A rental firm wants unattended soft serve kiosks for malls, play centres and events. A customer pays and gets a cup with one of three sauces, one of three dry toppings and a spoon. The units get moved often, leaned on, and cleaned by whoever is on shift, so whatever touches the mix must come out by hand or be reachable with a brush. They'd take about 300 a year.

It has to roll through an opening 1 m wide and 2.15 m high, stand no wider than 1.1 m, and weigh 360 kg at most. Supply is 220 V, 2000 W. Rooms reach 32 °C and the liquid mix must stay below 4 °C. A portion is about 125 g, with a swirl up to 60 mm above the rim, ready within a minute. One load should give 60 portions of mix and 250 cups. The cups are theirs: paper, 80 mm over the rim, tapering from 76 to 62, 60 high, nesting 7 mm apart. Spoons are flat, 65 x 18 x 2 mm. A filled cup is up to 0.3 kg, and whatever holds it must survive 150 N from someone leaning in. Nothing that closes on a hand may push harder than 60 N.

Fit the 32-inch portrait touch monitor we buy (bezel 428 x 778 mm), the usual coin changer (138 wide, 380 high) and a note and card reader. Aim for €8,000 to build. We're a sheet-metal and machining shop: there's no money for moulds, and our deburring tumbler only takes small pieces.

---

## What the brief loads

Three cases size the structure:

- 150 N down on the front of the cup's support.
- Mix at 1.5 bar in the freezer, the pressure I allow for feeding it.
- 33 N m on the beater when the cream is stiff.

Depth is limited to 1 m and width to 1.1 m, so freezer, refrigeration and cup path must share one cabinet. No moulds means folded sheet, plate and turned or milled stock.

## Getting one cup past four stations

| Choice | Taken | Alternative | Why it loses |
|---|---|---|---|
| Cup transport | straight line plus lift | turntable | stations 521 mm apart and a 92 mm holder sweep 613 mm of depth; the line's chamber is about 350 deep. It still needs a lift |
| | | bought robot arm | takes too much of €8,000 for two straight moves |
| X drive | toothed belt | 8 mm lead screw | 250 mm/s would need 1,875 rpm |
| Cup store | six-tube turret | one stack | 250 cups stand 60 + 249 x 7 = 1,803 mm; shelf to roof is about 920 |
| Mix feed | gear pump | gravity | about 0.4 m of mix gives 0.04 bar and meters no air |

The stations lie 175 mm behind the main door's face: cup drop at x = 670, nozzle at 400, sauce at 272, toppings and hatch at 149. Above them, the topping block (208 wide), tank (240) and the turret's deck (296) stand side by side on one shelf. The cup travels 530 mm across and 250 mm up.

Heights follow from the swirl. At its lowest the cup's rim is 75 mm under the nozzle, so a 60 mm swirl moves away freely. Raised, the rim is 119 mm under the topping funnel. The cup sits 36 mm deep in its ring, so it can be lifted out with the swirl on: 60 + 36 = 96 mm.

## Keeping drips off the rails

The rails lie behind a stainless shield, though the lift's rail stands 91 mm above its edge. A folded 304 arm, 48 x 6 mm, rises behind it and reaches over with 4 mm to spare. With 150 N at the ring's front the lever to the upright is 123 mm, so the section through the upper screw row sees 150 x 123 / 234 mm³ = 79 MPa. The 8 mm acetal ring sees about 34 MPa in bending, torsion not counted. The rail blocks take about 25 N m (Z, size 12) and 32 N m (X, size 15); usual static ratings are 36 and 73 N m, which the blocks bought must match.

## What each drive needs

| Axis | Need | Available |
|---|---|---|
| X | 3 kg x 2 m/s² = 6 N, plus friction | set to 1.8 of 2.8 A: 35 N rated; 1.26 N m x 1.8 / 2.8 / 15.9 mm = 51 N peak |
| Z | 1.1 kg = 11 N | set to 0.45 of 2 A: 25 N rated, 45 N peak if friction takes over half of 0.55 N m x 0.45 / 2 x 2π / 8 mm = 97 N |
| Beater | 33 N m | 750 W / 147 rad/s x 7.5 x 0.86 = 33 N m at 187 rpm: no margin, so measure stiff cream's torque, and raise the ratio if it asks more |
| Dispense piston | 1.5 bar on 24 mm = 68 N, plus seals | 300 N |
| Hatch | 2.5 N, plus friction | 0.4 N m / 15 mm = 27 N |
| Turret | 18 N of cups x 0.3 x 95 mm = 0.5 N m | 2.5 N m |

Separator and augers get 1 N m each, to be tested with real cups and toppings. Pump, turret, separator and augers use one 36 mm gearmotor frame, which helps the cost.

The currents of X and Z are capped because at full current they would stall at 79 N and at least 200 N, over the 60 N allowed on a hand. With the hatch open Z has no power, and on screw friction alone a hard push would make the cup sink. Its motor therefore has a power-off brake of 0.4 N m, where (150 + 11) N x 8 mm / 2π = 0.21 N m is needed.

## Freezing, and washing afterwards

The cylinder is 94 mm in bore, 3 mm in wall and 280 long, inside a soldered copper coil and foam. At 1.5 bar its hoop stress is 0.15 x 94 / 6 = 2.4 MPa, and the head pulls about 0.35 kN on each of four M8 studs. Star knobs hold the head. With the knurled release screw out, the actuator's rod rises 8.5 mm clear of the piston; then head, piston and beater come out forwards.

The tank stands above the freezer. Its 10 mm wide gears sweep about 2π x 1.5² x 20 x 10 = 2.8 ml a turn, or 14 ml/s of mix and air at 300 rpm; 125 g in 20 s needs about 6 ml/s of mix. Thumb nuts free the pump. Pull the feed tube, and the tank drains through a straight pipe that a brush passes.

About 22 mm of foam surrounds the tank: 0.025 / 0.022 x 0.23 m² x 30 K = 8 W, lid not counted. A copper loop along the walls cools it, and a pressure regulator keeps that loop at -4 °C however cold the cylinder runs.

## Hands, cash and doors

The hatch slides down behind the door's skin. A light beam, a sensing edge 12 mm ahead of the pane and an encoder on the motor, which shows when it slows, guard its closing. It opens straight onto the chamber, so as it leaves its shut position a contactor cuts X, Z, the UV lamp, the piston and every other small motor but its own. The beater runs on, shut in its cylinder.

With a door open and the service key turned, the piston's 300 N could trap a hand. It then runs only while two buttons are held, 565 mm apart on the posts beside the main opening.

The payment units have a narrow door of their own. The main door's latch is reached from behind it, so one lock secures both.

## Materials and processes at 300 a year

| Family | Material | Process and what it asks |
|---|---|---|
| Base, hinge post, legs, shelf beam | S235 tube | sawn, drilled, welded; closed tubes get vents |
| Floor, deck, shelf | S235, 3 mm | laser, brake; flanges stiffen deck and shelf; the floor lies flat on the base |
| Outer panels, door skins and rims | DC01, 1.5 mm | laser, brake, roll, powder coat; too long to tumble, so outer edges are dressed by hand |
| Louvred rear panel | DC01, 1.5 mm | turret punch; one louvre shape |
| Chamber, tank, freezer shells | 304 | laser, brake, weld |
| Beater frame, seal seat, plugs | 304 | turn, bend, weld |
| Carrier plates | 6061-T6 | saw, mill, anodise |
| Head, pump body and gears, beater's blades, scrolls, augers | acetal | turn, mill, hob |
| Coils and lines | copper | bend, solder or braze |
| Turret discs and tubes, canisters, panes | acrylic | laser, saw, glue |

Compressor, condenser, reducer, motors, rails, belts, seals, payment units, screen and controls are bought, apart from the driver board for the small motors.

## Air and wiring

Air enters through 23 floor slots (about 500 cm²) and the rear panel's louvres, and leaves the condenser through a duct and a 490 cm² grille. The electrical box sits high on the back wall, away from washing water. Leads cross the hinges and reach the carriage in slack loops. Piston and hatch have different plugs from the one-way loads, so the two kinds can't be swapped.

## Building and servicing it

1. Weld and coat the cabinet; fit casters, compressor and condenser.
2. Slide in the freezer with its drive, then the tank; weld the downpipe and foam the freezer.
3. Fit the liner; braze, evacuate and charge the lines.
4. Add the electrical box, the bench-built carrier, shield and tray.
5. Insert beater and head; add sauces, toppings and cup dropper.
6. Hang the doors, close the rear panel, teach the stations.

Daily work is from the front; refrigeration is reached through the rear panel.

## Check against the brief

| Target | Verdict |
|---|---|
| Opening 1 x 2.15 m | met: 903 deep over light and cord gland, 1,950 high; it rolls in sideways |
| Width 1.1 m | met: 960 mm |
| 360 kg | met: 320 kg, or 80 kg on each of four casters; on an uneven floor a diagonal pair can carry 160 kg each, too much for casters rated 150, so these have steel housings and are rated 360 / 2 = 180 kg |
| 220 V, 2000 W | missed on nameplates: they add up to 2.2 kW with everything on, the beater's counted at its shaft; the inverter must slow the beater while the compressor runs, and how far depends on the beater's real load; whether it then still freezes and fills in time must be tested |
| Mix below 4 °C at 32 °C | to be tested |
| 60 portions | met once the cylinder is primed: filled to 155 mm the tank holds about 9.2 l, some 65 portions down to the low-mix probe and over 70 in all |
| 250 cups | met: about 50 in each of six tubes |
| 60 mm swirl | met: its tip stays 15 mm below the nozzle, 6 mm below the lagging behind it, and 23 mm below the funnel while the cup is lifted out |
| 125 g within a minute | to be tested: moves take about 13 s and filling an estimated 20 s, before sauce and toppings |
| 0.3 kg cup | met: the lift's motor carries it under power, 11 N with arm and cup against 25 N rated, and its brake with the hatch open |
| 150 N on the holder | to be tested: arm (79 MPa, yield about 210) and the lift's brake hold by calculation; the ring isn't shown to, so add torsion to its 34 MPa and thicken it if the sum nears acetal's yield, about 65 |
| 60 N closing force | hatch to be tested: 27 N rated, 50 N peak; carrier to be tested: X 51 N peak, Z 45 + 11 = 56 N on its way down, but towards 97 + 11 = 108 N the more freely its screw runs, so measure each axis at stall and lower its current if it passes 60 N; the dispense piston (300 N) can't trap the hands that hold its two buttons, but it still misses for a second person's, who must keep clear in service until a guard, not drawn yet, closes the gap between head and actuator; otherwise an open door or hatch cuts both |
| Washing | partly met: head, piston, beater and pump come out by hand, and so do nozzle and relief valve, whose knurled heads save a hex key and a spanner; missed by blades and end pusher, which come apart only with a hex key: too close to the cylinder's wall for knurled heads, they need flush catches released by hand, to be tried in stiff cream |
| Sauces, toppings, spoon | to be tested with real stock: three pumps, three augers, and a solenoid that pushes out the lowest spoon |
| Screen and payment units | met for fit by screen (428 mm on a 740 mm door) and changer (138 mm in 187 mm between rib and rim); the reader, drawn 82 x 100 mm, must be checked against the unit bought |
| €8,000 | not costed: parts and shop hours must be priced before release; no moulds, two plain axes and the shared gearmotor serve it |
| Moved and leaned on | tipping not worked out: it needs the centre of mass over casters 810 x 710 mm apart, whose wheels can swivel 28 mm inward, doors open too |

Weak spots still open:

- The hatch opens straight onto the chamber, with no pick-up pocket; the buyer must say if customers may reach in, or one must be added.
- The magazine holds 200 spoons, fewer than the cups; for 250 it must grow from 400 to 500 mm, with the door's leads kept clear of its top.
- The payment door opens only 65°; taking the cash box out past it must be tried.
- The coin return lever works nothing yet; it needs a link to the changer.
- The main door's gasket has no post behind it for 64 mm beside the latch; sealing there must be tested.

## Not yet safe to leave alone with customers

The model that follows still lacks the beater slowdown, the piston's guard and the hand-released catches of blades and end pusher. All three hold up its release, and so do the tipping sum, the pricing and measuring the stall forces of X, Z and hatch.

design.py (build123d, millimetres) builds the pieces and their assembly, and ends with product, the parts list, where each made piece names the folder of its shop programs. Its other words: bodies: what moves as one, the first standing still; joins: how the copies of a body hold; joints: a tree, each at 0 in the pose drawn; stops: copies that meet at the end of a range; couples: gears, screws, belts and cables; cables: drawn only; order: each copy with the way it comes from, and how far; show: about six seconds of the product at work; bends: pressed aside as the other moves; in_place: wound, tied or threaded where it sits; yearly: how many are made in a year; spec: the ratings, loads, sizes and flows of such a product; turn: leaves its place by turning; drives: what moves each axis; tools: tool points with their payload. Part 1 of 7:

FILE: design.py
"""Robotic soft serve vending kiosk: cabinet, two doors, a two-axis cup carrier, freezer, mix tank, cup dropper, toppings, sauces, refrigeration and controls."""
import math
from functools import cache

from build123d import *


def grid(us, vs):
    return [(u, v) for u in us for v in vs]


def both(size, about=0):
    return (about - size, about + size)


def polar(radius, angle, about=(0, 0)):
    return (about[0] + radius * math.cos(math.radians(angle)), about[1] + radius * math.sin(math.radians(angle)))


def around(radius, count, first=0, about=(0, 0)):
    return [polar(radius, first + k * 360 / count, about) for k in range(count)]


def moved(points, du, dv):
    return [(p[0] + du, p[1] + dv, *p[2:]) for p in points]


def size(span):
    return span[1] - span[0]


# ======================================================================================================================
# Sizes. x runs from the left side, y back from the main door's face, z up from the floor.
# ======================================================================================================================
WIDTH, DEPTH, HEIGHT = 960, 880, 1950
ORIGIN = Location()

# Cabinet
SKIN, PLATE, TUBE = 1.5, 3, 40
EDGE_BREAK, LIP_BREAK = 0.3, 0.2  # the outer panels and the base rails are too long to tumble: their cut edges are dressed by hand with a flap wheel before the powder coat
FRONT_Y, SIDE_Z, REAR_R, ROOF_SEAM = 88, (135, 1880), 40, 1800
INSIDE_X = (SKIN, WIDTH - SKIN)
CASTER_D, CASTER_TRAIL, CASTER_X, CASTER_Y, CASTER_TOP = 72, 28, (75, WIDTH - 75), (FRONT_Y + TUBE / 2, 818), 96
BASE_Z, CROSS_Y = 120, (CASTER_Y[0], 451, CASTER_Y[1] - 1)
FLOOR_Z, DECK_Z, SHELF_Z, SHELF_BACK, SHELF_FRONT, SHELF_BEAM_Y = 143, 615, 960, 790, 130, 500  # top faces
LEG_X, LINER_Y, LINER_X, SHIELD_Y, SHIELD_TOP = (180, 640), 430, (46, 936), 239, 498
OPENING_X, OPENING_Z, PANEL_LAP = (90, WIDTH - 90), (215, 1300), 26  # the service opening in the back
PANEL_SCREWS = grid((OPENING_X[0] - 14, OPENING_X[1] + 14), (230, 580, 935, 1285))
LOUVRE, LOUVRE_PITCH, LOUVRE_FIELDS = (70, 14, 6), (90, 26), [((615, 260), (3, 16)), ((165, 1100), (8, 6))]  # air inlets: first louvre and counts
GRILLE, GRILLE_PITCH, GRILLE_FIELD = (50, 8), (56, 11), ((154, 243), (6, 21))  # the condenser's outlet, 490 cm2
DUCT_X, DUCT_TOP, DUCT_LONG = (492, 838), 477, 89  # it takes in the condenser's whole finned face, down to the floor
VENTS, VENT_SIZE = [(345 + 22 * k, 595) for k in range(23)], (11, 190)  # air inlet in the floor
POST_X, POST_BACK, POST_Z = (705, 780), 120, (110, 1876)
TIE_SCREWS = grid([776], (149, 165))  # they tie the post to the shelf
GASKET_W, GASKET_Z, GASKET_SQUEEZE, MAIN_GASKET_X, PAY_GASKET_X = 10, (133, 1875), 0.25, (0, 742), (766, WIDTH)
SWITCH_PANEL_Y, STOP_BUTTON, SERVICE_KEY = FRONT_Y + TUBE, (72, 1475), (72, 1420)
HOLD_Y, HOLD_Z, HOLD_REACH = 110, 1745, 49  # the piston's two hold-to-run buttons, on the posts beside the main opening
HOLD_BUTTONS = [(SKIN + TUBE + HOLD_REACH, HOLD_Z), (POST_X[0] - HOLD_REACH, HOLD_Z)]
POST_SCREWS = grid((720, 740), (BASE_Z, 1855))
LINER_SCREWS = [*grid(LEG_X, [190]), *grid((90, 890), [DECK_Z - 24])]
SHIELD_SCREWS, TRAY_SCREWS = grid((130, 490, 830), [SHIELD_Y - 13]), grid((110, 385, 660), [458])
TRAY_X, TRAY_Y, TRAY_Z = (70, 700), (125, SHIELD_Y), (415, 442)
GLAND, UV_SCREWS, LAMP_SCREWS = (45, 260), grid((70, 270), [400]), grid((70, 270), [355])
SHELF_EARTH, FLOOR_STAY, SIDE_STAY = (850, 700), (200, 140), (WIDTH - 11, 990)  # where the earth wire and the doors' stays are fixed

# Main door
DOOR_X, DOOR_Z, DOOR_R, DOOR_BACK, LIGHT_W = (0, 740), (95, HEIGHT), 90, 82, 11
DOOR_PIN, RIB_Z, PIN_D, LEAF_T, WASHER_T = (10, 69), (250, 965, 1830), 8, 10, 1.6
MAIN_PAD, PAY_PAD = (724, RIB_Z[1] + 16), (WIDTH - 9, 1030)
RIB_WAY, RIB_EARTH, PAY_EARTH = (120, 45), (170, 45), (44, 1700)  # cable way and earth studs
LATCH, DOOR_SWITCH, STRIKE_X = (106, 1080), (102, 1108), DOOR_X[1] - SKIN - PLATE  # y and z of the inner latch and of the switch that sees its strike
LATCH_D, LATCH_THREAD, LATCH_STROKE, LATCH_BLOCK_X, STRIKE_Z, STRIKE_RAMP = 10, 16, 10, 744, (-16, 40), 30
SCREEN_AT, SCREEN_SIZE, SCREEN_CUT, SCREEN_BACK, PICTURE = (370, 1413), (428, 778), (412, 762), 48, (393, 712)
SCREEN = Pos(SCREEN_AT[0], 0, SCREEN_AT[1])
SCREEN_SCREWS, COMPUTER_SCREWS, SERVICE_SCREWS = grid(both(192), both(280)), grid(both(50), both(50, 160)), grid(both(110), [-190])
WINDOW_AT, WINDOW_D, PANE_D, PANE_T, RING_T = (465, 588), 452, 490, 5, 2
WINDOW, WINDOW_STUDS = Pos(WINDOW_AT[0], 0, WINDOW_AT[1]), around(236.5, 6, 30)
NEON_W, SIGN = 8, WINDOW * Pos(0, SKIN + PANE_T, 0)
HATCH_Z, HATCH_TOP, HATCH_BOTTOM, HATCH_HIGH, HATCH_STROKE = 828, 158, 120, 200, 222
GUIDE_X, GUIDE_Y, GUIDE_MID, GUIDE_HALF, STUD_X = (78, 94), (9.5, 33.5), -129, 249, 88.5  # about the hatch's middle
HATCH_STUDS = grid(both(STUD_X), (GUIDE_MID + 236, GUIDE_MID, GUIDE_MID - 236))
SLIDE_Y, SLIDE_Z, SLIDE_HALF, BARRIER_Z = (11.7, 15.7), (-145, 109), 82.7, 217
RACK_X, RACK_BACK, RACK_Z, RACK_W, PINION_TEETH = -68, -77, (-142, 108), 8, 30  # module 1
PINION_AT, RACK_SCREWS = (RACK_X + PINION_TEETH / 2, -128), grid([-73.2], (-133, -13, 104))
SPOON_AT, SPOON_FRAME, SPOON_CUT = (81, 1169), (84, 104), (66, 86)
SPOON, SPOON_STUDS, FLAP_PIVOT = Pos(SPOON_AT[0], 0, SPOON_AT[1]), grid(both(47), both(34)), (10, 42)
BOX_HALF, BOX_BACK, BOX_Z, PUSH_STROKE, SOLENOID_SCREWS = 34, 78, (-42.5, 53), 24, grid([0], (105, 140))
LEDGE_Z, PUSHER_T = BOX_Z[1] + SKIN, 1  # the pusher takes one spoon of 1.6 to 2.4
DEFLECTOR_PLAY = 0.4  # in the box and in the ledge's window; the deflector is set against the left wall and welded there

# Payment door
PAY_X, PAY_Z, PAY_Y, PAY_PIN, PAY_LUG_Z, PAY_RIB_X, PAY_OPEN = (747, WIDTH), (105, 1925), 30, (756, 40), (400, 1650), 770, 65
DISPLAY_AT, DISPLAY_SIZE, ACCEPTOR_AT, ACCEPTOR_SIZE = (853, 1347), (94, 28), (857, 1244), (82, 100)
LOCK_AT, LOCK_SIZE, SPINDLE_Z = (925, 1090), (30, 115), 36
COIN_AT, COIN_SIZE, COIN_SLOT, COIN_LEVER = (850, 873), (130, 76), (34, 17), ((-3, 7), (-48, -11))
RETURN_AT, RETURN_SIZE, CHANGER_AT = (842, 317), (98, 74), (853, 610)
DISPLAY_STUDS, ACCEPTOR_STUDS, LOCK_STUDS = grid(both(41), [0]), grid(both(31), (-26, 40)), grid([0], both(50))
NOTE_SLOT, NOTE_Z, NOTE_THROAT = (72, 2.5), -42, (76, 8)  # for notes to 70 wide
LOCK_SWITCH, LOCK_TAB_Y = (WIDTH - 14, LOCK_AT[1] + SPINDLE_Z), 112  # it sees the cam of the shut and locked door
KEEPER_SIZE, KEEPER_RAMP = (16, 32), (19, 10)  # where its ramp would run out, and its angle
COIN_STUDS, RETURN_STUDS, CHANGER_STUDS = grid(both(52), [-22]), grid(both(44), [10]), grid(both(58), both(199))

# Stations of the cup, on one line behind the door
CUP_Y, HATCH_X, SAUCE_X, NOZZLE_X, DROP_X = 175, 149, 272, 400, 670
CUP_LOW, CUP_RIM, CUP_TOP, CUP_BASE, CUP_HIGH = 480, 80, 76, 62, 60
X_RANGE, Z_STROKE = (145, 675), 250

# Cup carrier, about the X rail's middle line on the face of its beam
BEAM_Y, RAIL_Z, BEAM_T, BEAM_X, BEAM_Z = 352, 400, 10, (55, 775), (-35, 75)
STAGE, CARRIAGE = Pos(0, BEAM_Y, RAIL_Z), Pos(NOZZLE_X, BEAM_Y, RAIL_Z)
BEAM_SCREWS, BEAM_GAP = grid((180, 640), (-24, 66)), 68
X_RAIL, X_RAIL_START = dict(wide=15, high=10, length=600, pitch=40, count=15, sunk=4.5), 110  # MGN15
X_BLOCK = dict(wide=32, high=16, length=58.8, holes=25, under=4, deep=4)  # MGN15H
Z_RAIL, Z_RAIL_START = dict(wide=12, high=8, length=300, pitch=25, count=12, sunk=4.5), -111  # MGN12
Z_BLOCK = dict(wide=27, high=13, length=45.4, holes=20, under=3, deep=3.5)  # MGN12H
X_RAIL_SCREWS = [(X_RAIL_START + X_RAIL["pitch"] * (k + 0.5), 0) for k in (0, 2, 4, 5, 9, 10, 12, 14)]
Z_RAIL_SCREWS = [(0, Z_RAIL_START + Z_RAIL["pitch"] * (k + 0.5)) for k in (2, 4, 6, 8, 10, 11)]
X_BLOCK_SCREWS = grid(both(X_BLOCK["holes"] / 2), both(X_BLOCK["holes"] / 2))
Z_BLOCK_SCREWS = grid(both(Z_BLOCK["holes"] / 2), both(Z_BLOCK["holes"] / 2))
NEMA23 = dict(side=56.4, length=56, holes=47.14, thread=4, deep=7, pilot=38.1, shaft=8, out=24)
NEMA17 = dict(side=42.3, length=85, holes=31, thread=3, deep=4.5, pilot=22, shaft=5, out=24)  # the last 37 of its length are a power-off brake
PULLEY_D, PULLEY_FEED, BELT_T, BELT_W = 30.7, 100, 1.7, 9  # HTD 5M, 20 teeth; belts and pulleys are drawn without their teeth
BELT_PITCH, TOOTH = 5, 2.1
IDLER_D = PULLEY_D - 2 * TOOTH  # the plain idler runs on the teeth's tips
BELT_Y, BELT_Z, IDLER_X, X_MOTOR_X = -8.5, 42, 85, 735
X_MOTOR_SCREWS = grid(both(NEMA23["holes"] / 2, X_MOTOR_X), both(NEMA23["holes"] / 2, BELT_Z))
BEARING_SEAT, BUFFER_D, X_HOME = 15.99, 10, (140, -24)  # a press fit for bearings 625 and 688
GUARD_X, GUARD_GAP, GUARD_SCREWS = (60, 770), 20, grid((120, 410, 690), [BEAM_SCREWS[1][1]])
X_BUFFERS = [(X_RANGE[0] - (X_BLOCK["length"] + BUFFER_D) / 2, -14), (X_RANGE[1] + (X_BLOCK["length"] + BUFFER_D) / 2, -14)]
CARRIAGE_X, CARRIAGE_Y, CARRIAGE_Z = both(30), (-36, -X_BLOCK["high"]), (-40, BELT_Z - PULLEY_D / 2 - BELT_T)
CLAMP_SCREWS, COLUMN_SCREWS = grid(both(6), [-24]), grid(both(22), (-30, 12))
COLUMN_Y, COLUMN_Z, END_SCREWS, END_T = (-46, CARRIAGE_Y[0]), (-145, 190), grid(both(20), [-41]), 6
LEAD, LEAD_Y, LEAD_Z = 8, -76, (-123, 197)  # Tr8 x 8
Z_MOTOR_SCREWS = grid(both(NEMA17["holes"] / 2), both(NEMA17["holes"] / 2, LEAD_Y))
Z_LOW = COLUMN_Z[1] - 3 - Z_BLOCK["length"] / 2 - Z_STROKE
Z_BUFFER, Z_HOME = (12.5, Z_LOW - (Z_BLOCK["length"] + BUFFER_D) / 2), (-20, Z_LOW)
BRACKET_AT, CABLE_SCREWS = (36, -110), grid([22], both(12, -110))  # y and z of the eye that holds the carriage's leads
SLIDER = CARRIAGE * Pos(0, 0, Z_LOW)
SLIDER_X, SLIDER_Y, SLIDER_Z = both(24), (-92, COLUMN_Y[0] - Z_BLOCK["high"]), both(16)
NUT_SCREWS, ARM_SCREWS = grid([0], both(8, LEAD_Y)), grid(both(18), both(8))
ARM_T, ARM_END, HOLDER_T, HOLDER_D, HOLDER_GRIP = 6, -130, 8, 92, 28
ARM_TOP, HOLDER_Y = CUP_LOW + HOLDER_GRIP - RAIL_Z - Z_LOW, CUP_Y - BEAM_Y
HOLDER_SCREWS, EYE_SCREWS = grid(both(18), [-120]), grid(both(7), [-113])
HATCH = Pos(HATCH_X, 0, HATCH_Z)

# Freezer, about the middle of the cylinder's mouth
BEATER_Z, PISTON_Y, PISTON_D, PISTON_STROKE, PORT_Z = 700, -30, 24, 30, -28
FREEZER = Pos(NOZZLE_X, CUP_Y - PISTON_Y, BEATER_Z)
CYLINDER_D, CYLINDER_WALL, CYLINDER_LONG, END_PLATE, HOUSING, BED_T = 100, 3, 280, 8, 85, 6
BED_TOP, FEED_Y, FEED_D = DECK_Z + BED_T - BEATER_Z, 250, 14
COIL_D, COPPER_WALL, COIL_PITCH, COIL_TURNS, COIL_START, LEAD_X, LEAD_R, LEAD_END = 10, 0.9, 16, 13, 22, 66, 50, 330
COIL_R = (CYLINDER_D + COIL_D) / 2
BED_SCREWS, BRACKET_SCREWS, HEAD_STUDS = grid(both(102), (257, 310)), grid(both(42), (311, 331)), grid(both(52), both(52))
HEAD_HALF, HEAD_T, PISTON_Z, ACTUATOR_EYE, PIN_Z, PROBE = 65, 55, (-51, 105), 238, 94, (0, -CYLINDER_D / 2 - 3)  # the probe lies on the cylinder, in heat paste
PROBE_LONG, HEX_FLATS, PILOT_D, SEAL_COLLAR_D = 50, 16, 70, 56
SEAT_D, SEAT_SEAL_Z, PISTON_SEAL_Z, NOZZLE_SEAL_Z, HEAD_SWITCH = 18, -46, 5, 7, (80.5, 0)
SPOUT_SCREWS = grid(both(19), [0])
LEAD_IN_ANGLE, HEAD_LEAD_IN, FEED_LEAD_IN = 20, 3, 2  # cones at the mouths that O-rings enter, to ISO 3601-2: angle and lengths
RING_D, RING_W, RING_Y, HELIX_D, HELIX_Y = 70, 20, (22, 75, 155, 235), 10, (24, 236)
PUSHER_SCREW_Y = 11.5
HELIX_R = (RING_D + HELIX_D) / 2
REDUCER_FACE, REDUCER_HALF, WORM_Z, WORM_RATIO = 360, 43.5, 50, 7.5  # size 050
REDUCER, REDUCER_SCREWS = FREEZER * Pos(0, REDUCER_FACE + REDUCER_HALF, 0), around(42.5, 4, 45)
MOTOR_SCREWS, FLANGE_X, SOCKET_Y = around(82.5, 4, 45, (0, WORM_Z)), 80, 322  # IEC 80 B5

# Mix tank, about the middle of its floor's front edge, and the gear pump in it
TANK_HALF, TANK_LONG, TANK_HIGH, TANK_R, FOAM, TANK_Y = 95, 320, 170, 15, 25, 230
TANK = Pos(NOZZLE_X, TANK_Y, SHELF_Z + FOAM)
TANK_SCREWS, DOWNPIPE_Y, LOOP_Z, LOOP_END = grid(both(85), (-FOAM - 13, TANK_LONG + FOAM + 13)), CUP_Y - PISTON_Y + FEED_Y - TANK_Y, -SKIN - COIL_D / 2, 380
PUMP_MODULE, PUMP_TEETH, PUMP_W, PUMP_T, PUMP_Z, TANK_PROBE = 1.5, 20, 10, 22, 45, (60, 25)
PUMP_CENTRES = PUMP_MODULE * PUMP_TEETH
PUMP_AT = (-PUMP_CENTRES / 2, PUMP_Z)
PUMP, PUMP_STUDS, PUMP_PLATE_SCREWS = TANK * Pos(PUMP_AT[0], TANK_LONG, PUMP_Z), grid(both(43, PUMP_CENTRES / 2), [0]), grid(both(30), both(14))
PORT_Y, LEVEL_PROBE, STUB_Z, FEED_BORE, DOWNPIPE_Z = -13, (-76, 30), (47.2, 115), 10.4, (-170, 0)  # the downpipe is flush with the floor, and drains the tank
LOOP_X, LOOP_WALL_Z, LOOP_R, COLD_SLEEVE_D, COLD_SLEEVE_LONG = TANK_HALF - LOOP_Z, (55, 130), TANK_R - LOOP_Z, 22, 150
INLET_AT = (PUMP_CENTRES / 2, PORT_Y - 3)
GEARMOTOR_SCREWS = around(14, 4, 45)  # 36 mm planetary gearmotor
WORM_SCREWS = grid((-9, 24), both(9))  # 370 worm gearmotor

# Cup dropper, about the drop on the shelf's top
DROPPER, TURRET_R, CELLS, CELL_D, CELL_LONG = Pos(DROP_X, CUP_Y, SHELF_Z), 95, 6, 90, 420
TURRET, CELL_AT = DROPPER * Pos(0, TURRET_R, 0), around(TURRET_R, CELLS, -90)
HANGERS, HUB_SCREWS, INDEX_MARKS = [(-88, -32), (78, -32), (47, 70)], around(24.5, 3, 30), around(138, CELLS)
SCROLL_ANGLES = (45, 135, 225, 315)
SCROLLS, SEPARATOR_MOTOR, SEPARATOR_Z, SCROLL_BELT_Z = [polar(55.5, angle) for angle in SCROLL_ANGLES], (-62, 0), (-40, -30), -16.7
SCROLL_PULLEY_D, SCROLL_STEM, SCROLL_PIN_Z, BELT_TAKE_UP = 25, 12, SCROLL_BELT_Z - 9.5, 1.5  # GT2, 40 teeth: 60 degrees of wrap are 6.7 teeth
SCROLL_EYE, CUP_GUIDE_D, CUP_GUIDE_BORE = Rot(0, 0, SCROLL_ANGLES[1]) * Pos(88, 0) * Rot(0, 0, -90), 96, CUP_RIM + 2
MAGNET_X, MAGNET_Z = -10.5, SEPARATOR_Z[0] - 4.5  # a magnet in one scroll marks where they park
SCROLL = dict(outside=35, root=29, width=5, lead=12, start=-82, turns=3)  # cups nest 7 apart, and the groove parts them to 10 at least
SCROLL_Z, DISC_Z, DISC_T, DISC_D, STACK_EYE = (-76, -52), 13, 6, 292, Pos(62, 0) * Rot(0, 0, -90)
SCROLL_NECK, TRIM_ANGLE, TRIM_W, TRIM_DEEP = SCROLL["root"] - 1, 40, 10, 3  # the land is cut back from where it would run out, to a blunt tip 1.5 thick
SCROLL_RUN_OUT = 360 * (SCROLL_Z[1] - SCROLL["start"] - SCROLL["width"] / 2) / SCROLL["lead"] % 360
SPOOL_D, SPOOL_TOP, SPOOL_ANGLES = 16, 24, (35, 145, 215, 325)
DROPPER_SCREWS = [polar((DISC_D + SPOOL_D) / 2 + 0.4, angle, (0, TURRET_R)) for angle in SPOOL_ANGLES]

# Toppings, about the middle of the block's lower front edge, and sauces
TOPPER_RISE = 40  # a full cup lifts out of its ring under the funnel
TOPPER, FEED_X, AUGER_Z, TOPPER_SIZE = Pos(HATCH_X, 192, SHELF_Z + TOPPER_RISE), (-68, 0, 68), 20, (104, 130, 52)
AUGER = dict(outside=23.6, root=11, width=14, lead=18, start=-18, turns=7)
AUGER_LONG, FLIGHT_LONG, CANISTER_D, CANISTER_Y, CANISTER_LONG = 124, 85, 60, 62, 300
TOPPER_SCREWS, FEED_PLATE_SCREWS, FUNNEL_SCREWS, FLAP_SCREWS = grid(both(34), (22, 100)), grid(both(34), [40]), grid(both(34), [16]), grid(both(34), [39])
SPOUT_HALF, SPOUT_Z = 16, (-91, -66)
FUNNEL, FUNNEL_T, COVER_SCREWS = [(94, 52), (94, 11), (28, -70), (28, SPOUT_Z[0])], 33, [*grid(both(89), [30]), *grid(both(22), [-80])]
SAUCES, SAUCE_PUMP_Z, RACK_SCREWS_AT = Pos(HATCH_X, 480, SHELF_Z), 50, grid(both(34), (70, 205))
SAUCE_SCREWS, NOZZLES, NOZZLE_SCREWS = grid([0], both(32)), around(7, 3, 90), grid(both(19), [0])
SAUCE_Y = CUP_Y - 12
SAUCE_HEAD = Pos(SAUCE_X, SAUCE_Y, SHELF_Z)

# Refrigeration
COMPRESSOR, COMPRESSOR_SCREWS, CONDENSER, CONDENSER_SCREWS = Pos(200, 600, FLOOR_Z), grid(both(85), both(85)), Pos(620, 720, FLOOR_Z), grid(both(232), (15, 55))
SUCTION_STUB, DISCHARGE_STUB, HOT_STUB, LIQUID_STUB, FAN_AT = (40, 230), (-40, 190), (-200, 325), (NOZZLE_X + LEAD_X - 620, 60), (40, 180)
PROCESS_STUB, GAUGE_STUB, REGULATOR_LONG, LAGGING = (0, 120), (-200, 150), 110, 9
PIPE_Y, LAP = 845, 12

# Electrical plate, about the middle of its face
BAY_AT, BAY_SIZE, BAY_GAP, BAY_T, BAY_DEEP, BAY_LIP = (480, 1580), (700, 424), 20, 2, 168, 22
LID_SCREWS, CABLE_SLOT = grid(both(250), both(BAY_SIZE[1] / 2 + 13)), (both(325), (-156, -120))
BAY, BAY_SCREWS = Pos(BAY_AT[0], DEPTH - BAY_GAP - BAY_T, BAY_AT[1]), grid((-335, 0, 335), both(195))
DIN_Z, DIN_SCREWS, EARTH = 110, grid((-305, 116), [110]), (-330, 30)
DIN_ROW = {"Breaker": (-280, 36, 85, 68), "Compressor contactor": (-237, 45, 80, 82), "Motion contactor": (-190, 45, 80, 82), "Carrier contactor": (-143, 45, 80, 82),
           "Terminals": (-79, 80, 50, 42), "PLC": (38, 150, 90, 75)}  # x, wide, high, deep
BOXES = {"Power supply": (238, 110, 215, 115, 30), "Inverter": (-270, -70, 72, 142, 130), "X driver": (-150, -70, 34, 104, 76), "Z driver": (-90, -70, 34, 104, 76),
         "Logic supply": (-30, -70, 63, 125, 128), "Light controller": (290, -70, 45, 80, 22)}  # x, z, wide, high, deep
BOARD_AT, BOARD_SIZE, BOARD_T, BOARD_GAP = (110, -70), (190, 100), 1.6, 10
BOARD_HOLES = grid((-90, 0, 90), both(26))
BOARD_LOADS = ("piston", "turret", "separator", "lamp", "pump", "auger 1", None, "auger 2", "auger 3", "sauce 1", "sauce 2", "sauce 3", "spoon", "hatch")
BOARD_PLUGS = {"supply": -85, "hold": -77.5, "PLC": -70, "chamber": 88, **{name: 10.5 * k - 59.5 for k, name in enumerate(BOARD_LOADS) if name}}  # along the lower edge, with a gap at the middle screw

# Materials and finishes
DC01, S235, GALVANISED = "steel DC01", "mild steel S235", "galvanised steel DX51D"
SS, SS_CUT, AL, POM, ACRYLIC, COPPER = "stainless steel 304", "stainless steel 303", "aluminium 6061-T6", "acetal (POM)", "acrylic", "copper"
GREEN, WHITE, POWDER, BLACK = "#a9d63c paint", "white paint", "light grey paint", "black paint"
BRIGHT, STEEL, ZINC, ANODISED, RUBBER = "stainless steel", "steel", "zinc steel", "aluminium", "black rubber"
ZINC_SHEET = "galvanised steel"
WHITE_PLASTIC, BLACK_PLASTIC, GREY_PLASTIC = "white plastic", "black plastic", "light grey plastic"

# ======================================================================================================================
# Sketches and features. An axis is "x", "y" or "z"; a point on a plane across it gives the other two coordinates in order.
# ======================================================================================================================
CUT, KEEP = Mode.SUBTRACT, Mode.INTERSECT
WAYS = {"+x": (1, 0, 0), "-x": (-1, 0, 0), "+y": (0, 1, 0), "-y": (0, -1, 0), "+z": (0, 0, 1), "-z": (0, 0, -1)}
PITCH = {3: 0.5, 4: 0.7, 5: 0.8, 6: 1, 8: 1.25, 10: 1.5, 12: 1.75}
CLEAR = {3: 3.4, 4: 4.5, 5: 5.5, 6: 6.6, 8: 9, 10: 11}


def spot(axis, at, u, v):
    return Vector({"x": (at, u, v), "y": (u, at, v), "z": (u, v, at)}[axis])


def mirrored(half):
    return half + [(-p[0], *p[1:]) for p in half[::-1]]


def run(corners, radii, closed=False):
    """Lines through the corners, each corner rounded by its radius."""
    ends = []
    for k, (p, r) in enumerate(zip(corners, radii)):
        if not r or not closed and k in (0, len(corners) - 1):
            ends.append((p, None, p))
            continue
        a, b = (corners[k - 1] - p).normalized(), (corners[(k + 1) % len(corners)] - p).normalized()
        half = math.acos(a.dot(b)) / 2
        ends.append((p + a * (r / math.tan(half)), p + (a + b).normalized() * (r / math.sin(half) - r), p + b * (r / math.tan(half))))
    edges = []
    for k, (start, middle, end) in enumerate(ends):
        if middle is not None:
            edges.append(Edge.make_three_point_arc(start, middle, end))
        following = ends[(k + 1) % len(ends)][0]
        if (closed or k < len(ends) - 1) and (following - end).length > 1e-6:
            edges.append(Edge.make_line(end, following))
    return Wire(edges)


def facing(axis, wire):
    face = Face(wire)
    return face if face.normal_at().dot(Vector(WAYS["+" + axis])) > 0 else -face


def outline(axis, at, points):
    """A closed sketch through (u, v) or (u, v, corner radius)."""
    return facing(axis, run([spot(axis, at, *p[:2]) for p in points], [p[2] if len(p) > 2 else 0 for p in points], True))


def rect(axis, at, us, vs, r=0):
    return outline(axis, at, [(us[0], vs[0], r), (us[1], vs[0], r), (us[1], vs[1], r), (us[0], vs[1], r)])


def discs(axis, at, points, d):
    return [facing(axis, Wire.make_circle(d / 2, Plane(spot(axis, at, *p), z_dir=WAYS["+" + axis]))) for p in points]


def disc(axis, at, d, centre=(0, 0)):
    return discs(axis, at, [centre], d)[0]


def slot(axis, at, a, b, width):
    """A sketch with round ends about the points a and b."""
    along = (Vector(b) - Vector(a)).normalized() * (width / 2)
    across = Vector(-along.Y, along.X)
    corners = (Vector(a) - along - across, Vector(b) + along - across, Vector(b) + along + across, Vector(a) - along + across)
    return outline(axis, at, [(p.X, p.Y, width / 2) for p in corners])


def strip(axis, at, points, t, r=None):
    """The section of a folded sheet: one face runs through the points, the metal lies to its left, and r is the inside radius."""
    path = [Vector(p[:2]) for p in points]
    lefts = [Vector(a.Y - b.Y, b.X - a.X).normalized() for a, b in zip(path, path[1:])]
    near, far = [], []
    for k, p in enumerate(path):
        a, b = lefts[max(k - 1, 0)], lefts[min(k, len(lefts) - 1)]
        q, turn, inside = p + (a + b) * (t / (1 + a.dot(b))), a.cross(b).Z, points[k][2] if len(points[k]) > 2 else r or t
        radii = (0, 0) if abs(turn) < 1e-9 else (inside + t, inside) if turn > 0 else (inside, inside + t)
        near.append((p.X, p.Y, radii[0]))
        far.append((q.X, q.Y, radii[1]))
    return outline(axis, at, near + far[::-1])


def block(xs, ys, zs, mode=Mode.ADD):
    extrude(rect("z", zs[0], xs, ys), size(zs), mode=mode)


def posts(axis, points, d, a, b, mode=Mode.ADD):
    extrude(discs(axis, min(a, b), points, d), abs(b - a), mode=mode)


def post(axis, d, a, b, centre=(0, 0)):
    posts(axis, [centre], d, a, b)


def holes(axis, points, d, a, b):
    posts(axis, points, d, a, b, CUT)


def hole(axis, d, a, b, centre=(0, 0)):
    holes(axis, [centre], d, a, b)


def tapped(axis, points, d, a, b):
    """Blind threads from the face a down to b, drilled three pitches deeper."""
    holes(axis, points, d, a, b)
    holes(axis, points, round(d - PITCH[d], 1), a, b + math.copysign(3 * PITCH[d], b - a))


def lead_in(d, long, mouth, inward, centre=(0, 0)):
    """Cuts the cone that leads an O-ring into an upright bore; inward is 1 at a mouth below, and -1 at one above."""
    wide = d + 2 * long * math.tan(math.radians(LEAD_IN_ANGLE))
    add(aim("+z" if inward > 0 else "-z", mouth, *centre) * Solid.make_cone(wide / 2, d / 2, long), mode=CUT)


def break_edges(*wires):
    chamfer([edge for wire in wires for edge in wire.edges()], EDGE_BREAK)


def turned(axis, points):
    """Revolves a half section of (diameter, place along the axis) about that axis."""
    corners = [spot(axis, p[1], p[0] / 2, 0) for p in points]
    revolve(Face(run(corners, [p[2] if len(p) > 2 else 0 for p in points], True)), Axis((0, 0, 0), WAYS["+" + axis]))


def pipe(points, d, wall, radius):
    """Sweeps a tube, or a rod if it has no wall, through the points, bent to one radius."""
    corners = [Vector(p) for p in points]
    mouth = Plane(corners[0], z_dir=corners[1] - corners[0])
    sweep(Face(Wire.make_circle(d / 2, mouth), [Wire.make_circle(d / 2 - wall, mouth)] if wall else []), run(corners, [radius] * len(corners)))


def stroke(axis, at, points, width):
    """A sketch of one width along a line through the points."""
    line = run([Vector(p[:2]) for p in points], [p[2] if len(p) > 2 else 0 for p in points])
    return facing(axis, Plane(spot(axis, at, 0, 0), x_dir=(1, 0, 0), z_dir=(0, -1, 0) if axis == "y" else (0, 0, 1)) * line.offset_2d(width / 2))


def helical_groove(root, outside, width, lead, start, turns):
    """Cuts a right-handed square groove about z, whose middle leaves +x at the height start."""
    section = rect("y", 0, (root / 2, outside / 2 + 1), both(width / 2))
    turn = Solid.sweep(section, Wire(Edge.make_helix(lead, lead, root / 2)), is_frenet=True)
    for k in range(turns):
        add(Pos(0, 0, start + k * lead) * turn, mode=CUT)


def gear_outline(axis, at, module, teeth, backlash, phase=0):
    """Involute teeth of 20 degrees; the first stands at the angle phase."""
    pitch_r, alpha = module * teeth / 2, math.radians(20)
    base, tip, root = pitch_r * math.cos(alpha), pitch_r + module, pitch_r - 1.25 * module

    def half(r):
        a = math.acos(min(base / r, 1))
        return math.degrees((math.pi * module / 2 - backlash) / (2 * pitch_r) + math.tan(alpha) - alpha - math.tan(a) + a)

    def point(r, angle):
        return spot(axis, at, *polar(r, angle))

    edges, radii = [], (root, pitch_r - 0.1 * module, tip)
    for k in range(teeth):
        a, b = phase + k * 360 / teeth, phase + (k + 1) * 360 / teeth
        edges += [Edge.make_three_point_arc(*(point(r, a - half(r)) for r in radii)), Edge.make_line(point(tip, a - half(tip)), point(tip, a + half(tip))),
                  Edge.make_three_point_arc(*(point(r, a + half(r)) for r in radii[::-1])), Edge.make_line(point(root, a + half(root)), point(root, b - half(root)))]
    return facing(axis, Wire(edges))


def aim(way, at, u=0, v=0):
    """The place whose z axis points that way, at a point of the plane across it."""
    return Location(Plane(spot(way[1], at, u, v), x_dir=(0, 1, 0) if way[1] == "x" else (1, 0, 0), z_dir=WAYS[way]))


def threads(axis, points, d, a, b, male=False, pitch=None):
    return [{"male": male, "d": d, "pitch": pitch or PITCH[d], "from": tuple(spot(axis, a, *p)), "to": tuple(spot(axis, b, *p))} for p in points]


# ======================================================================================================================
# Standard parts
# ======================================================================================================================
CAP_HEAD = {3: (5.5, 3, 2.5), 4: (7, 4, 3), 5: (8.5, 5, 4), 6: (10, 6, 5), 8: (13, 8, 6), 10: (16, 10, 8)}  # ISO 4762: across, high, key
BUTTON_HEAD = {3: (5.7, 1.65, 2), 4: (7.6, 2.2, 2.5), 5: (9.5, 2.75, 3), 6: (10.5, 3.3, 4)}  # ISO 7380
NUT = {3: (5.5, 2.4), 4: (7, 3.2), 5: (8, 4.7), 6: (10, 5.2), 8: (13, 6.8), 10: (16, 8.4)}  # ISO 4032: across flats, high
CLINCH = {3: (4.2, 6.3, 1.5), 4: (5.4, 7.9, 2), 5: (6.4, 8.7, 2), 6: (8.7, 11, 4)}  # self-clinching nuts: shank, across, high
RIVET_NUT = {5: (7, 12), 6: (9, 14)}  # flush rivet nuts: across, long


def hexagon(axis, at, flats, centre=(0, 0)):
    return outline(axis, at, around(flats / math.sqrt(3), 6, 0, centre))


@cache
def make_cap_screw(d, length):
    across, high, key = CAP_HEAD[d]
    with BuildPart() as screw:
        turned("z", [(0, -length), (d, -length), (d, 0), (across, 0), (across, high), (0, high)])
        extrude(hexagon("z", high / 2, key), high, mode=CUT)
    return screw.part


@cache
def make_button_screw(d, length):
    across, high, key = BUTTON_HEAD[d]
    with BuildPart() as screw:
        turned("z", [(0, -length), (d, -length), (d, 0), (across, 0), (across, high * 0.3), (across * 0.55, high), (0, high)])
        extrude(hexagon("z", high * 0.4, key), high, mode=CUT)
    return screw.part


@cache
def make_set_screw(d, length):
    with BuildPart() as screw:
        turned("z", [(0, -length), (d - 1, -length), (d, 0.5 - length), (d, 0), (0, 0)])
        extrude(hexagon("z", -1.5, d / 2), 1.5, mode=CUT)
    return screw.part


@cache
def make_nut(d, high=None):
    with BuildPart() as nut:
        extrude(hexagon("z", 0, NUT[d][0]), high or NUT[d][1])
        hole("z", d, 0, NUT[d][1])
    return nut.part


@cache
def make_ring(bore, outside, length):
    """A washer, a bearing's ring or a sleeve, standing on z = 0."""
    with BuildPart() as ring:
        turned("z", [(bore, 0), (outside, 0), (outside, length), (bore, length)])
    return ring.part


@cache
def make_stud(d, length):
    with BuildPart() as stud:
        post("z", d, 0, length)
    return stud.part


@cache
def make_o_ring(bore, cord):
    with BuildPart() as ring:
        revolve(disc("y", 0, cord, ((bore + cord) / 2, 0)), Axis.Z)
    return ring.part


@cache
def make_foot(d, high):
    with BuildPart() as foot:
        post("z", d, -high, 0)
    return foot.part


@cache
def make_clinch_nut(d):
    shank, across, high = CLINCH[d]
    with BuildPart() as nut:  # the knurl and undercut that lock it in the sheet are left out
        turned("z", [(d, -0.9), (shank, -0.9), (shank, 0), (across, 0), (across, high), (d, high)])
    return nut.part


def make_key(wide, high, length):
    """DIN 6885 A, lying along y on z = 0."""
    with BuildPart() as key:
        extrude(slot("z", 0, (0, (wide - length) / 2), (0, (length - wide) / 2), wide), high)
    return key.part


FIXINGS = {}  # each set of screws, studs or nuts: its part and its places


def fixing(name, part, frame, way, at, points):
    """Lists a set of fasteners that come from that way and bear on the plane at."""
    FIXINGS[name] = (part, [frame * aim(way, at, *p) for p in points])


def places(part):
    return [at for kind, spots in FIXINGS.values() if kind == part for at in spots]


def fixed(*names):
    """The copies that belong to these sets of fasteners."""
    found, counts = {}, {}
    for name, (part, spots) in FIXINGS.items():
        first = counts.get(part, 0)
        found[name], counts[part] = [f"{part}-{first + k + 1}" for k in range(len(spots))], first + len(spots)
    return [copy for name in names for copy in found[name]]


def copies(piece, count):
    return [f"{piece}-{k + 1}" for k in range(count)]

# ======================================================================================================================
# Cabinet: a base of tubes and folded sheet, MIG welded and powder coated as one
# ======================================================================================================================
def square_tube(axis, span, wall):
    extrude(rect(axis, span[0], both(TUBE / 2), both(TUBE / 2), 2 * wall), size(span))
    extrude(rect(axis, span[0], both(TUBE / 2 - wall), both(TUBE / 2 - wall), wall), size(span), mode=CUT)


def in_frame(frame, points, axis="z"):
    """Points of a unit, as the cabinet sees them."""
    return moved(points, frame.position.X, frame.position.Y if axis == "z" else frame.position.Z)


def make_base_rail():
    with BuildPart() as rail:
        square_tube("y", (FRONT_Y, CASTER_Y[1] + 19), 2)
        holes("z", grid([0], CASTER_Y), 20.2, -TUBE / 2, 0)
        ends = rail.faces().filter_by(Axis.Y)
        break_edges(*ends.wires())
    return rail.part


CROSS_X = (CASTER_X[0] + TUBE / 2, CASTER_X[1] - TUBE / 2)


def make_base_front():
    with BuildPart() as tube:
        square_tube("x", CROSS_X, 2)
        holes("y", [(x, 0) for x, z in POST_SCREWS if z == BASE_Z], RIVET_NUT[5][0], -TUBE / 2, 0)
    return tube.part


def make_base_cross_tube():
    with BuildPart() as tube:
        square_tube("x", CROSS_X, 2)
        hole("z", 5.5, -TUBE / 2, 0, (WIDTH / 2, 0))  # vent
    return tube.part


def make_caster_boss():
    seat = BASE_Z - TUBE / 2 - CASTER_TOP
    with BuildPart() as boss:
        turned("z", [(12, 0), (30, 0), (30, seat), (20, seat), (20, 19.5), (19, 20), (12, 20)])
    return boss.part


CASTERS = [Pos(*p, CASTER_TOP) * Rot(0, 0, 200 if p[1] < DEPTH / 2 else 20) for p in grid(CASTER_X, CASTER_Y)]
AXLE = (CASTER_TRAIL, CASTER_D / 2 - CASTER_TOP)


def make_caster():
    with BuildPart() as caster:
        post("z", 12, 0, 18)
        extrude(hexagon("z", -5, 19), 5)
        post("z", 16, AXLE[1], -5)
        post("y", CASTER_D - 4, -9, 9, AXLE)
        post("y", 10, -24, 24, AXLE)
        extrude(outline("y", -8, moved([(28, 6), (42, 2), (42, -2), (28, -6)], *AXLE)), 16)  # brake pedal
    return caster.part


def make_caster_wheel():
    with BuildPart() as wheel:
        turned("z", [(10, 0), (CASTER_D, 0, 2), (CASTER_D, 18, 5), (50, 18), (46, 17), (0, 17), (0, 15), (10, 15)])
    return wheel.part


FLOOR_NUTS = in_frame(COMPRESSOR, COMPRESSOR_SCREWS) + in_frame(CONDENSER, CONDENSER_SCREWS)
SHELF_NUTS = in_frame(TANK, TANK_SCREWS) + in_frame(DROPPER, DROPPER_SCREWS) + in_frame(TOPPER, TOPPER_SCREWS) + in_frame(SAUCES, RACK_SCREWS_AT)


def make_floor():
    under = FLOOR_Z - PLATE
    with BuildPart() as floor:
        extrude(rect("z", under, INSIDE_X, (FRONT_Y, 856)), PLATE)
        block((WIDTH - 21, WIDTH), (FRONT_Y, FRONT_Y + 3.5), (under, FLOOR_Z), CUT)
        extrude([slot("z", under, (x, y - VENT_SIZE[1] / 2), (x, y + VENT_SIZE[1] / 2), VENT_SIZE[0]) for x, y in VENTS], PLATE, mode=CUT)
        holes("z", FLOOR_NUTS, CLINCH[6][0], under, FLOOR_Z)
        holes("z", [*SHIELD_SCREWS, FLOOR_STAY], CLINCH[5][0], under, FLOOR_Z)
    return floor.part


def side_outline(x, front):
    return outline("x", x, [(front, SIDE_Z[0]), (DEPTH, SIDE_Z[0], REAR_R), (DEPTH, SIDE_Z[1], REAR_R), (front, SIDE_Z[1])])


def make_left_side(dressed=True):
    with BuildPart() as side:
        extrude(side_outline(0, FRONT_Y), SKIN)
        if dressed:
            break_edges(*side.faces().filter_by(Axis.X).wires())
    return side.part


def make_right_side(dressed=True):
    with BuildPart() as side:
        extrude(strip("z", SIDE_Z[0], [(WIDTH - 20, FRONT_Y), (WIDTH, FRONT_Y), (WIDTH, DEPTH)], SKIN), size(SIDE_Z))  # the lock's cam turns behind the flange
        extrude(side_outline(WIDTH - 30, FRONT_Y - 1), 40, mode=KEEP)
        if dressed:
            outside = [side.faces().sort_by(Axis.X)[-1], side.faces().sort_by(Axis.Y)[0]]
            bend = side.faces().filter_by(GeomType.CYLINDER).filter_by(lambda face: abs(face.radius - 2 * SKIN) < 0.01)[0]
            chamfer(Shell([*outside, bend]).edges().filter_by(lambda edge: edge not in bend.edges().filter_by(Axis.Z)), EDGE_BREAK)
        holes("y", [PAY_PAD, SIDE_STAY], 5, FRONT_Y, FRONT_Y + SKIN)
    return side.part


def make_roof():
    top = SIDE_Z[1]
    with BuildPart() as roof:
        extrude(strip("x", SKIN, [(DEPTH, ROOF_SEAM), (DEPTH, top, REAR_R - SKIN), (FRONT_Y, top), (FRONT_Y, top - 45)], SKIN), size(INSIDE_X))
        for xs in ((0, SKIN + TUBE + 1), (WIDTH - 21, WIDTH)):
            block(xs, (FRONT_Y, FRONT_Y + 4), (top - 50, top), CUT)
        holes("y", [p for p in POST_SCREWS if p[1] > BASE_Z], CLINCH[5][0], FRONT_Y, FRONT_Y + SKIN)
    return roof.part


def make_back():
    with BuildPart() as back:
        extrude(strip("x", SKIN, [(DEPTH - REAR_R - 2, SIDE_Z[0]), (DEPTH, SIDE_Z[0], REAR_R - SKIN), (DEPTH, ROOF_SEAM)], SKIN), size(INSIDE_X))
        extrude(rect("y", DEPTH - SKIN, OPENING_X, OPENING_Z, 10), SKIN, mode=CUT)
        holes("y", PANEL_SCREWS, CLINCH[4][0], DEPTH - SKIN, DEPTH)
        holes("y", in_frame(BAY, BAY_SCREWS, "y"), 7.1, DEPTH - SKIN, DEPTH)
        hole("y", 20.4, DEPTH - SKIN, DEPTH, GLAND)
    return back.part


PANEL_X, PANEL_Z = (OPENING_X[0] - PANEL_LAP, OPENING_X[1] + PANEL_LAP), (OPENING_Z[0] - PANEL_LAP, OPENING_Z[1] + PANEL_LAP)


def field(start, counts, pitch):
    return [(start[0] + i * pitch[0], start[1] + k * pitch[1]) for i in range(counts[0]) for k in range(counts[1])]


LOUVRES = [at for start, counts in LOUVRE_FIELDS for at in field(start, counts, LOUVRE_PITCH)]
REAR_PANEL = Pos(WIDTH, DEPTH, 0) * Rot(0, 0, 180) * Rot(90, 0, 0)


def make_louvre_panel():
    """Lies flat, seen from behind."""
    long, wide, high = LOUVRE

    def hood(lift):
        lip = [(-long / 2, lift), (long / 2, lift), (long / 2 - high, high + lift), (high - long / 2, high + lift)]
        return Solid.extrude(outline("y", -wide / 2, lip), (0, wide, 0)) & Solid.extrude(outline("x", -long / 2, [(-wide / 2, lift), (wide / 2, lift), (-wide / 2, high + lift)]), (long, 0, 0))

    outer = hood(SKIN).solid()
    cut_edges = outer.faces().sort_by(Axis.Y)[0].edges().sort_by(Axis.Z)[1:]
    form = outer.chamfer(LIP_BREAK, None, cut_edges).fuse(Solid.make_box(long, wide, SKIN, Plane((-long / 2, -wide / 2, 0)))).cut(hood(0))
    with BuildPart() as panel:
        extrude(rect("z", 0, PANEL_X, PANEL_Z), SKIN)
        reach = (GRILLE[0] - GRILLE[1]) / 2
        extrude([slot("z", 0, (x - reach, y), (x + reach, y), GRILLE[1]) for x, y in field(*GRILLE_FIELD, GRILLE_PITCH)], SKIN, mode=CUT)
        inside, outside = panel.faces().filter_by(Axis.Z).sort_by(Axis.Z)
        break_edges(inside.outer_wire(), *outside.wires())
        holes("z", PANEL_SCREWS, CLEAR[4], 0, SKIN)
        extrude([rect("z", 0, both(long / 2, x), both(wide / 2, y)) for x, y in LOUVRES], SKIN, mode=CUT)
        with Locations(LOUVRES):
            add(form)
    return panel.part


def make_air_duct():
    """Leads the condenser's air out through the grille, and comes off with the panel."""
    (x0, x1), foot = DUCT_X, OPENING_Z[0] + 2
    with BuildPart() as hood:
        extrude(strip("y", 0, [(x1, foot), (x1, DUCT_TOP), (x0, DUCT_TOP), (x0, foot)], SKIN), DUCT_LONG)
    return hood.part


def make_duct_cheek():
    """Carries a side of the duct on down to the floor."""
    front, back, under, top = DEPTH - DUCT_LONG, DEPTH - 2, SIDE_Z[0] + 2, OPENING_Z[0] + 1
    with BuildPart() as cheek:
        extrude(outline("x", 0, [(front, under), (back, under, REAR_R - 2), (back, top), (front, top)]), SKIN)
        block((0, SKIN), (front, back), (under, FLOOR_Z), CUT)
    return cheek.part


def make_insect_screen(start, counts):
    """Covers a field of louvres from inside; its frame is drawn, and its gauze is left out"""
    xs, ys = ((start[k] - LOUVRE[k] / 2 - 2, start[k] + (counts[k] - 1) * LOUVRE_PITCH[k] + LOUVRE[k] / 2 + 2) for k in (0, 1))
    with BuildPart() as screen:
        extrude(rect("z", -2, (xs[0] - 12, xs[1] + 12), (ys[0] - 12, ys[1] + 12), 4), 2)
        extrude(rect("z", -2, xs, ys), 2, mode=CUT)
    return screen.part


def make_air_filter():
    with BuildPart() as mesh:  # under the floor, where it comes off by hand; drawn as a plate
        extrude(rect("z", -2, both(260), both(115), 6), 2)
    return mesh.part


def make_hinge_post():
    with BuildPart() as tube:
        square_tube("z", (FLOOR_Z, SIDE_Z[1] - SKIN), 3)
        hole("y", 5.5, 0, TUBE / 2, (0, FLOOR_Z + 30))  # vent
    return tube.part


def make_deck_leg():
    with BuildPart() as leg:
        square_tube("z", (FLOOR_Z, DECK_Z - PLATE), 3)
        holes("y", [(0, RAIL_Z + z) for x, z in BEAM_SCREWS if x == LEG_X[0]], RIVET_NUT[6][0], -TUBE / 2, 0)
        hole("y", RIVET_NUT[5][0], -TUBE / 2, 0, (0, LINER_SCREWS[0][1]))
    return leg.part


# The rivet nuts are drawn without the bulge that setting raises behind the wall
SMALL_RIVET_NUTS = [*(aim("+y", LINER_Y + 1, *p) for p in LINER_SCREWS[:2]), *(aim("+y", FRONT_Y, *p) for p in POST_SCREWS if p[1] == BASE_Z)]


def make_deck():
    front, skirt = LINER_Y + 1, DECK_Z - 40
    with BuildPart() as deck:
        extrude(strip("x", SKIN, [(SHELF_BACK, skirt), (SHELF_BACK, DECK_Z), (front, DECK_Z), (front, skirt)], PLATE), size(INSIDE_X))
        for x in LEG_X:
            block(both(TUBE / 2 + 1, x), (front, front + 8), (skirt, DECK_Z), CUT)
        holes("z", in_frame(FREEZER, BED_SCREWS), CLINCH[6][0], DECK_Z - PLATE, DECK_Z)
        holes("z", in_frame(FREEZER, BRACKET_SCREWS), 10, DECK_Z - PLATE, DECK_Z)  # room for the tips of the drive bracket's screws
        holes("y", LINER_SCREWS[2:], CLINCH[5][0], front, front + PLATE)
    return deck.part

def make_shelf():
    under = SHELF_Z - PLATE
    with BuildPart() as shelf:
        extrude(strip("x", SKIN, [(SHELF_FRONT, SHELF_Z + 25), (SHELF_FRONT, under), (SHELF_BACK, under), (SHELF_BACK, SHELF_Z + 25)], PLATE), size(INSIDE_X))
        block((DROP_X - 150, WIDTH), (SHELF_FRONT, SHELF_FRONT + 8), (under, SHELF_Z + 30), CUT)
        extrude(rect("z", under, (DROP_X - 108, DROP_X + 96), (SHELF_FRONT - 10, CUP_Y + 120), 10), PLATE, mode=CUT)  # cup dropper
        extrude(rect("z", under, both(FUNNEL[0][0] + 2, HATCH_X), (TOPPER.position.Y - FUNNEL_T - 7, TOPPER.position.Y + 1), 1.5), PLATE, mode=CUT)  # funnel
        hole("z", 24, under, SHELF_Z, (SAUCE_X, SAUCE_Y))
        hole("z", COLD_SLEEVE_D + 12, under, SHELF_Z, (NOZZLE_X, TANK_Y + DOWNPIPE_Y))
        holes("z", SHELF_NUTS + TIE_SCREWS, CLINCH[5][0], under, SHELF_Z)
        holes("z", in_frame(TURRET, INDEX_MARKS[:1]), 20, under, SHELF_Z)
        holes("z", in_frame(SAUCE_HEAD, NOZZLE_SCREWS) + UV_SCREWS + LAMP_SCREWS, CLINCH[4][0], under, SHELF_Z)
        hole("z", 5, under, SHELF_Z, SHELF_EARTH)
    return shelf.part


def make_shelf_beam():
    with BuildPart() as beam:
        square_tube("x", INSIDE_X, 2)
        hole("z", 5.5, -TUBE / 2, 0, (WIDTH / 2, 0))  # vent
    return beam.part


def make_main_hinge_leaf():
    """The door's rim swings round its neck, and stops against it when the door is square to the cabinet."""
    root, stop = FRONT_Y - DOOR_PIN[1], DOOR_PIN[0] - SKIN
    with BuildPart() as leaf:
        extrude(outline("z", 0, [(-7.5, -7.5, 7.4), (30, -7.5, 8), (30, root), (18, root), (18, stop, 2), (-7.5, stop, 8.4)]), LEAF_T)
        hole("z", PIN_D + 0.5, 0, LEAF_T)
    return leaf.part


def make_door_post():
    face = FRONT_Y - PLATE
    with BuildPart() as channel:
        extrude(strip("z", POST_Z[0], [(POST_X[0], POST_BACK - 4), (POST_X[0], face), (POST_X[1], face), (POST_X[1], POST_BACK)], PLATE), size(POST_Z))
        for zs in ((POST_Z[0], FLOOR_Z + 3), (SIDE_Z[1] - 48, POST_Z[1])):  # the ends are flat tongues
            for x in (POST_X[0], POST_X[1]):
                block(both(7, x), (face, POST_BACK), zs, CUT)
        holes("y", POST_SCREWS, CLEAR[5], face, FRONT_Y)
        extrude(rect("y", face, (DOOR_X[1] - 14, MAIN_GASKET_X[1]), (LATCH[1] + STRIKE_Z[0] - 4, LATCH[1] + STRIKE_Z[1] + 4), 2), PLATE, mode=CUT)
        hole("x", LATCH_THREAD + 0.3, POST_X[1] - PLATE, POST_X[1], LATCH)
        hole("x", 8, POST_X[0], POST_X[0] + PLATE, DOOR_SWITCH)
        hole("y", 5, face, FRONT_Y, MAIN_PAD)
    return channel.part


def make_post_tie():
    flange, (x, y) = POST_X[1] - PLATE, TIE_SCREWS[1]
    corners = [(flange - 27, FRONT_Y), (flange - PLATE, FRONT_Y), (flange, FRONT_Y + PLATE), (flange, POST_BACK + 2, 2), (x + 12, POST_BACK + 14, 4), (x + 12, y + 10, 4), (x - 12, y + 10, 4),
               (x - 12, POST_BACK + 10, 4), (flange - 27, POST_BACK - 4, 4)]
    with BuildPart() as tie:  # takes a pull on the latch into the shelf
        extrude(outline("z", 0, corners), PLATE)
        holes("z", TIE_SCREWS, CLEAR[5], 0, PLATE)
    return tie.part


def make_latch_block():
    with BuildPart() as boss:  # carries the plunger close beside the strike
        extrude(rect("x", 0, (FRONT_Y, POST_BACK), both(20, LATCH[1])), 8)
        hole("x", LATCH_THREAD, 0, 8, LATCH)
    return boss.part


def gasket(xs):
    """A frame on the cabinet's face, thinner on the post. The door's rim and caps squeeze it by a quarter; it is drawn free and solid."""
    (x0, x1), (z0, z1), face = xs, GASKET_Z, FRONT_Y - PLATE
    front, on_post = (y - (y - DOOR_BACK) / (1 - GASKET_SQUEEZE) for y in (FRONT_Y, face))
    inside = [(x0 + GASKET_W, z0 + GASKET_W, 28), (x1 - GASKET_W, z0 + GASKET_W, 28), (x1 - GASKET_W, z1 - GASKET_W), (x0 + GASKET_W, z1 - GASKET_W)]
    extrude(rect("y", front, xs, GASKET_Z), FRONT_Y - front)
    extrude(outline("y", front, inside), FRONT_Y - front, mode=CUT)
    for ys in ((face, FRONT_Y), (front, on_post)):
        block(POST_X, ys, GASKET_Z, CUT)
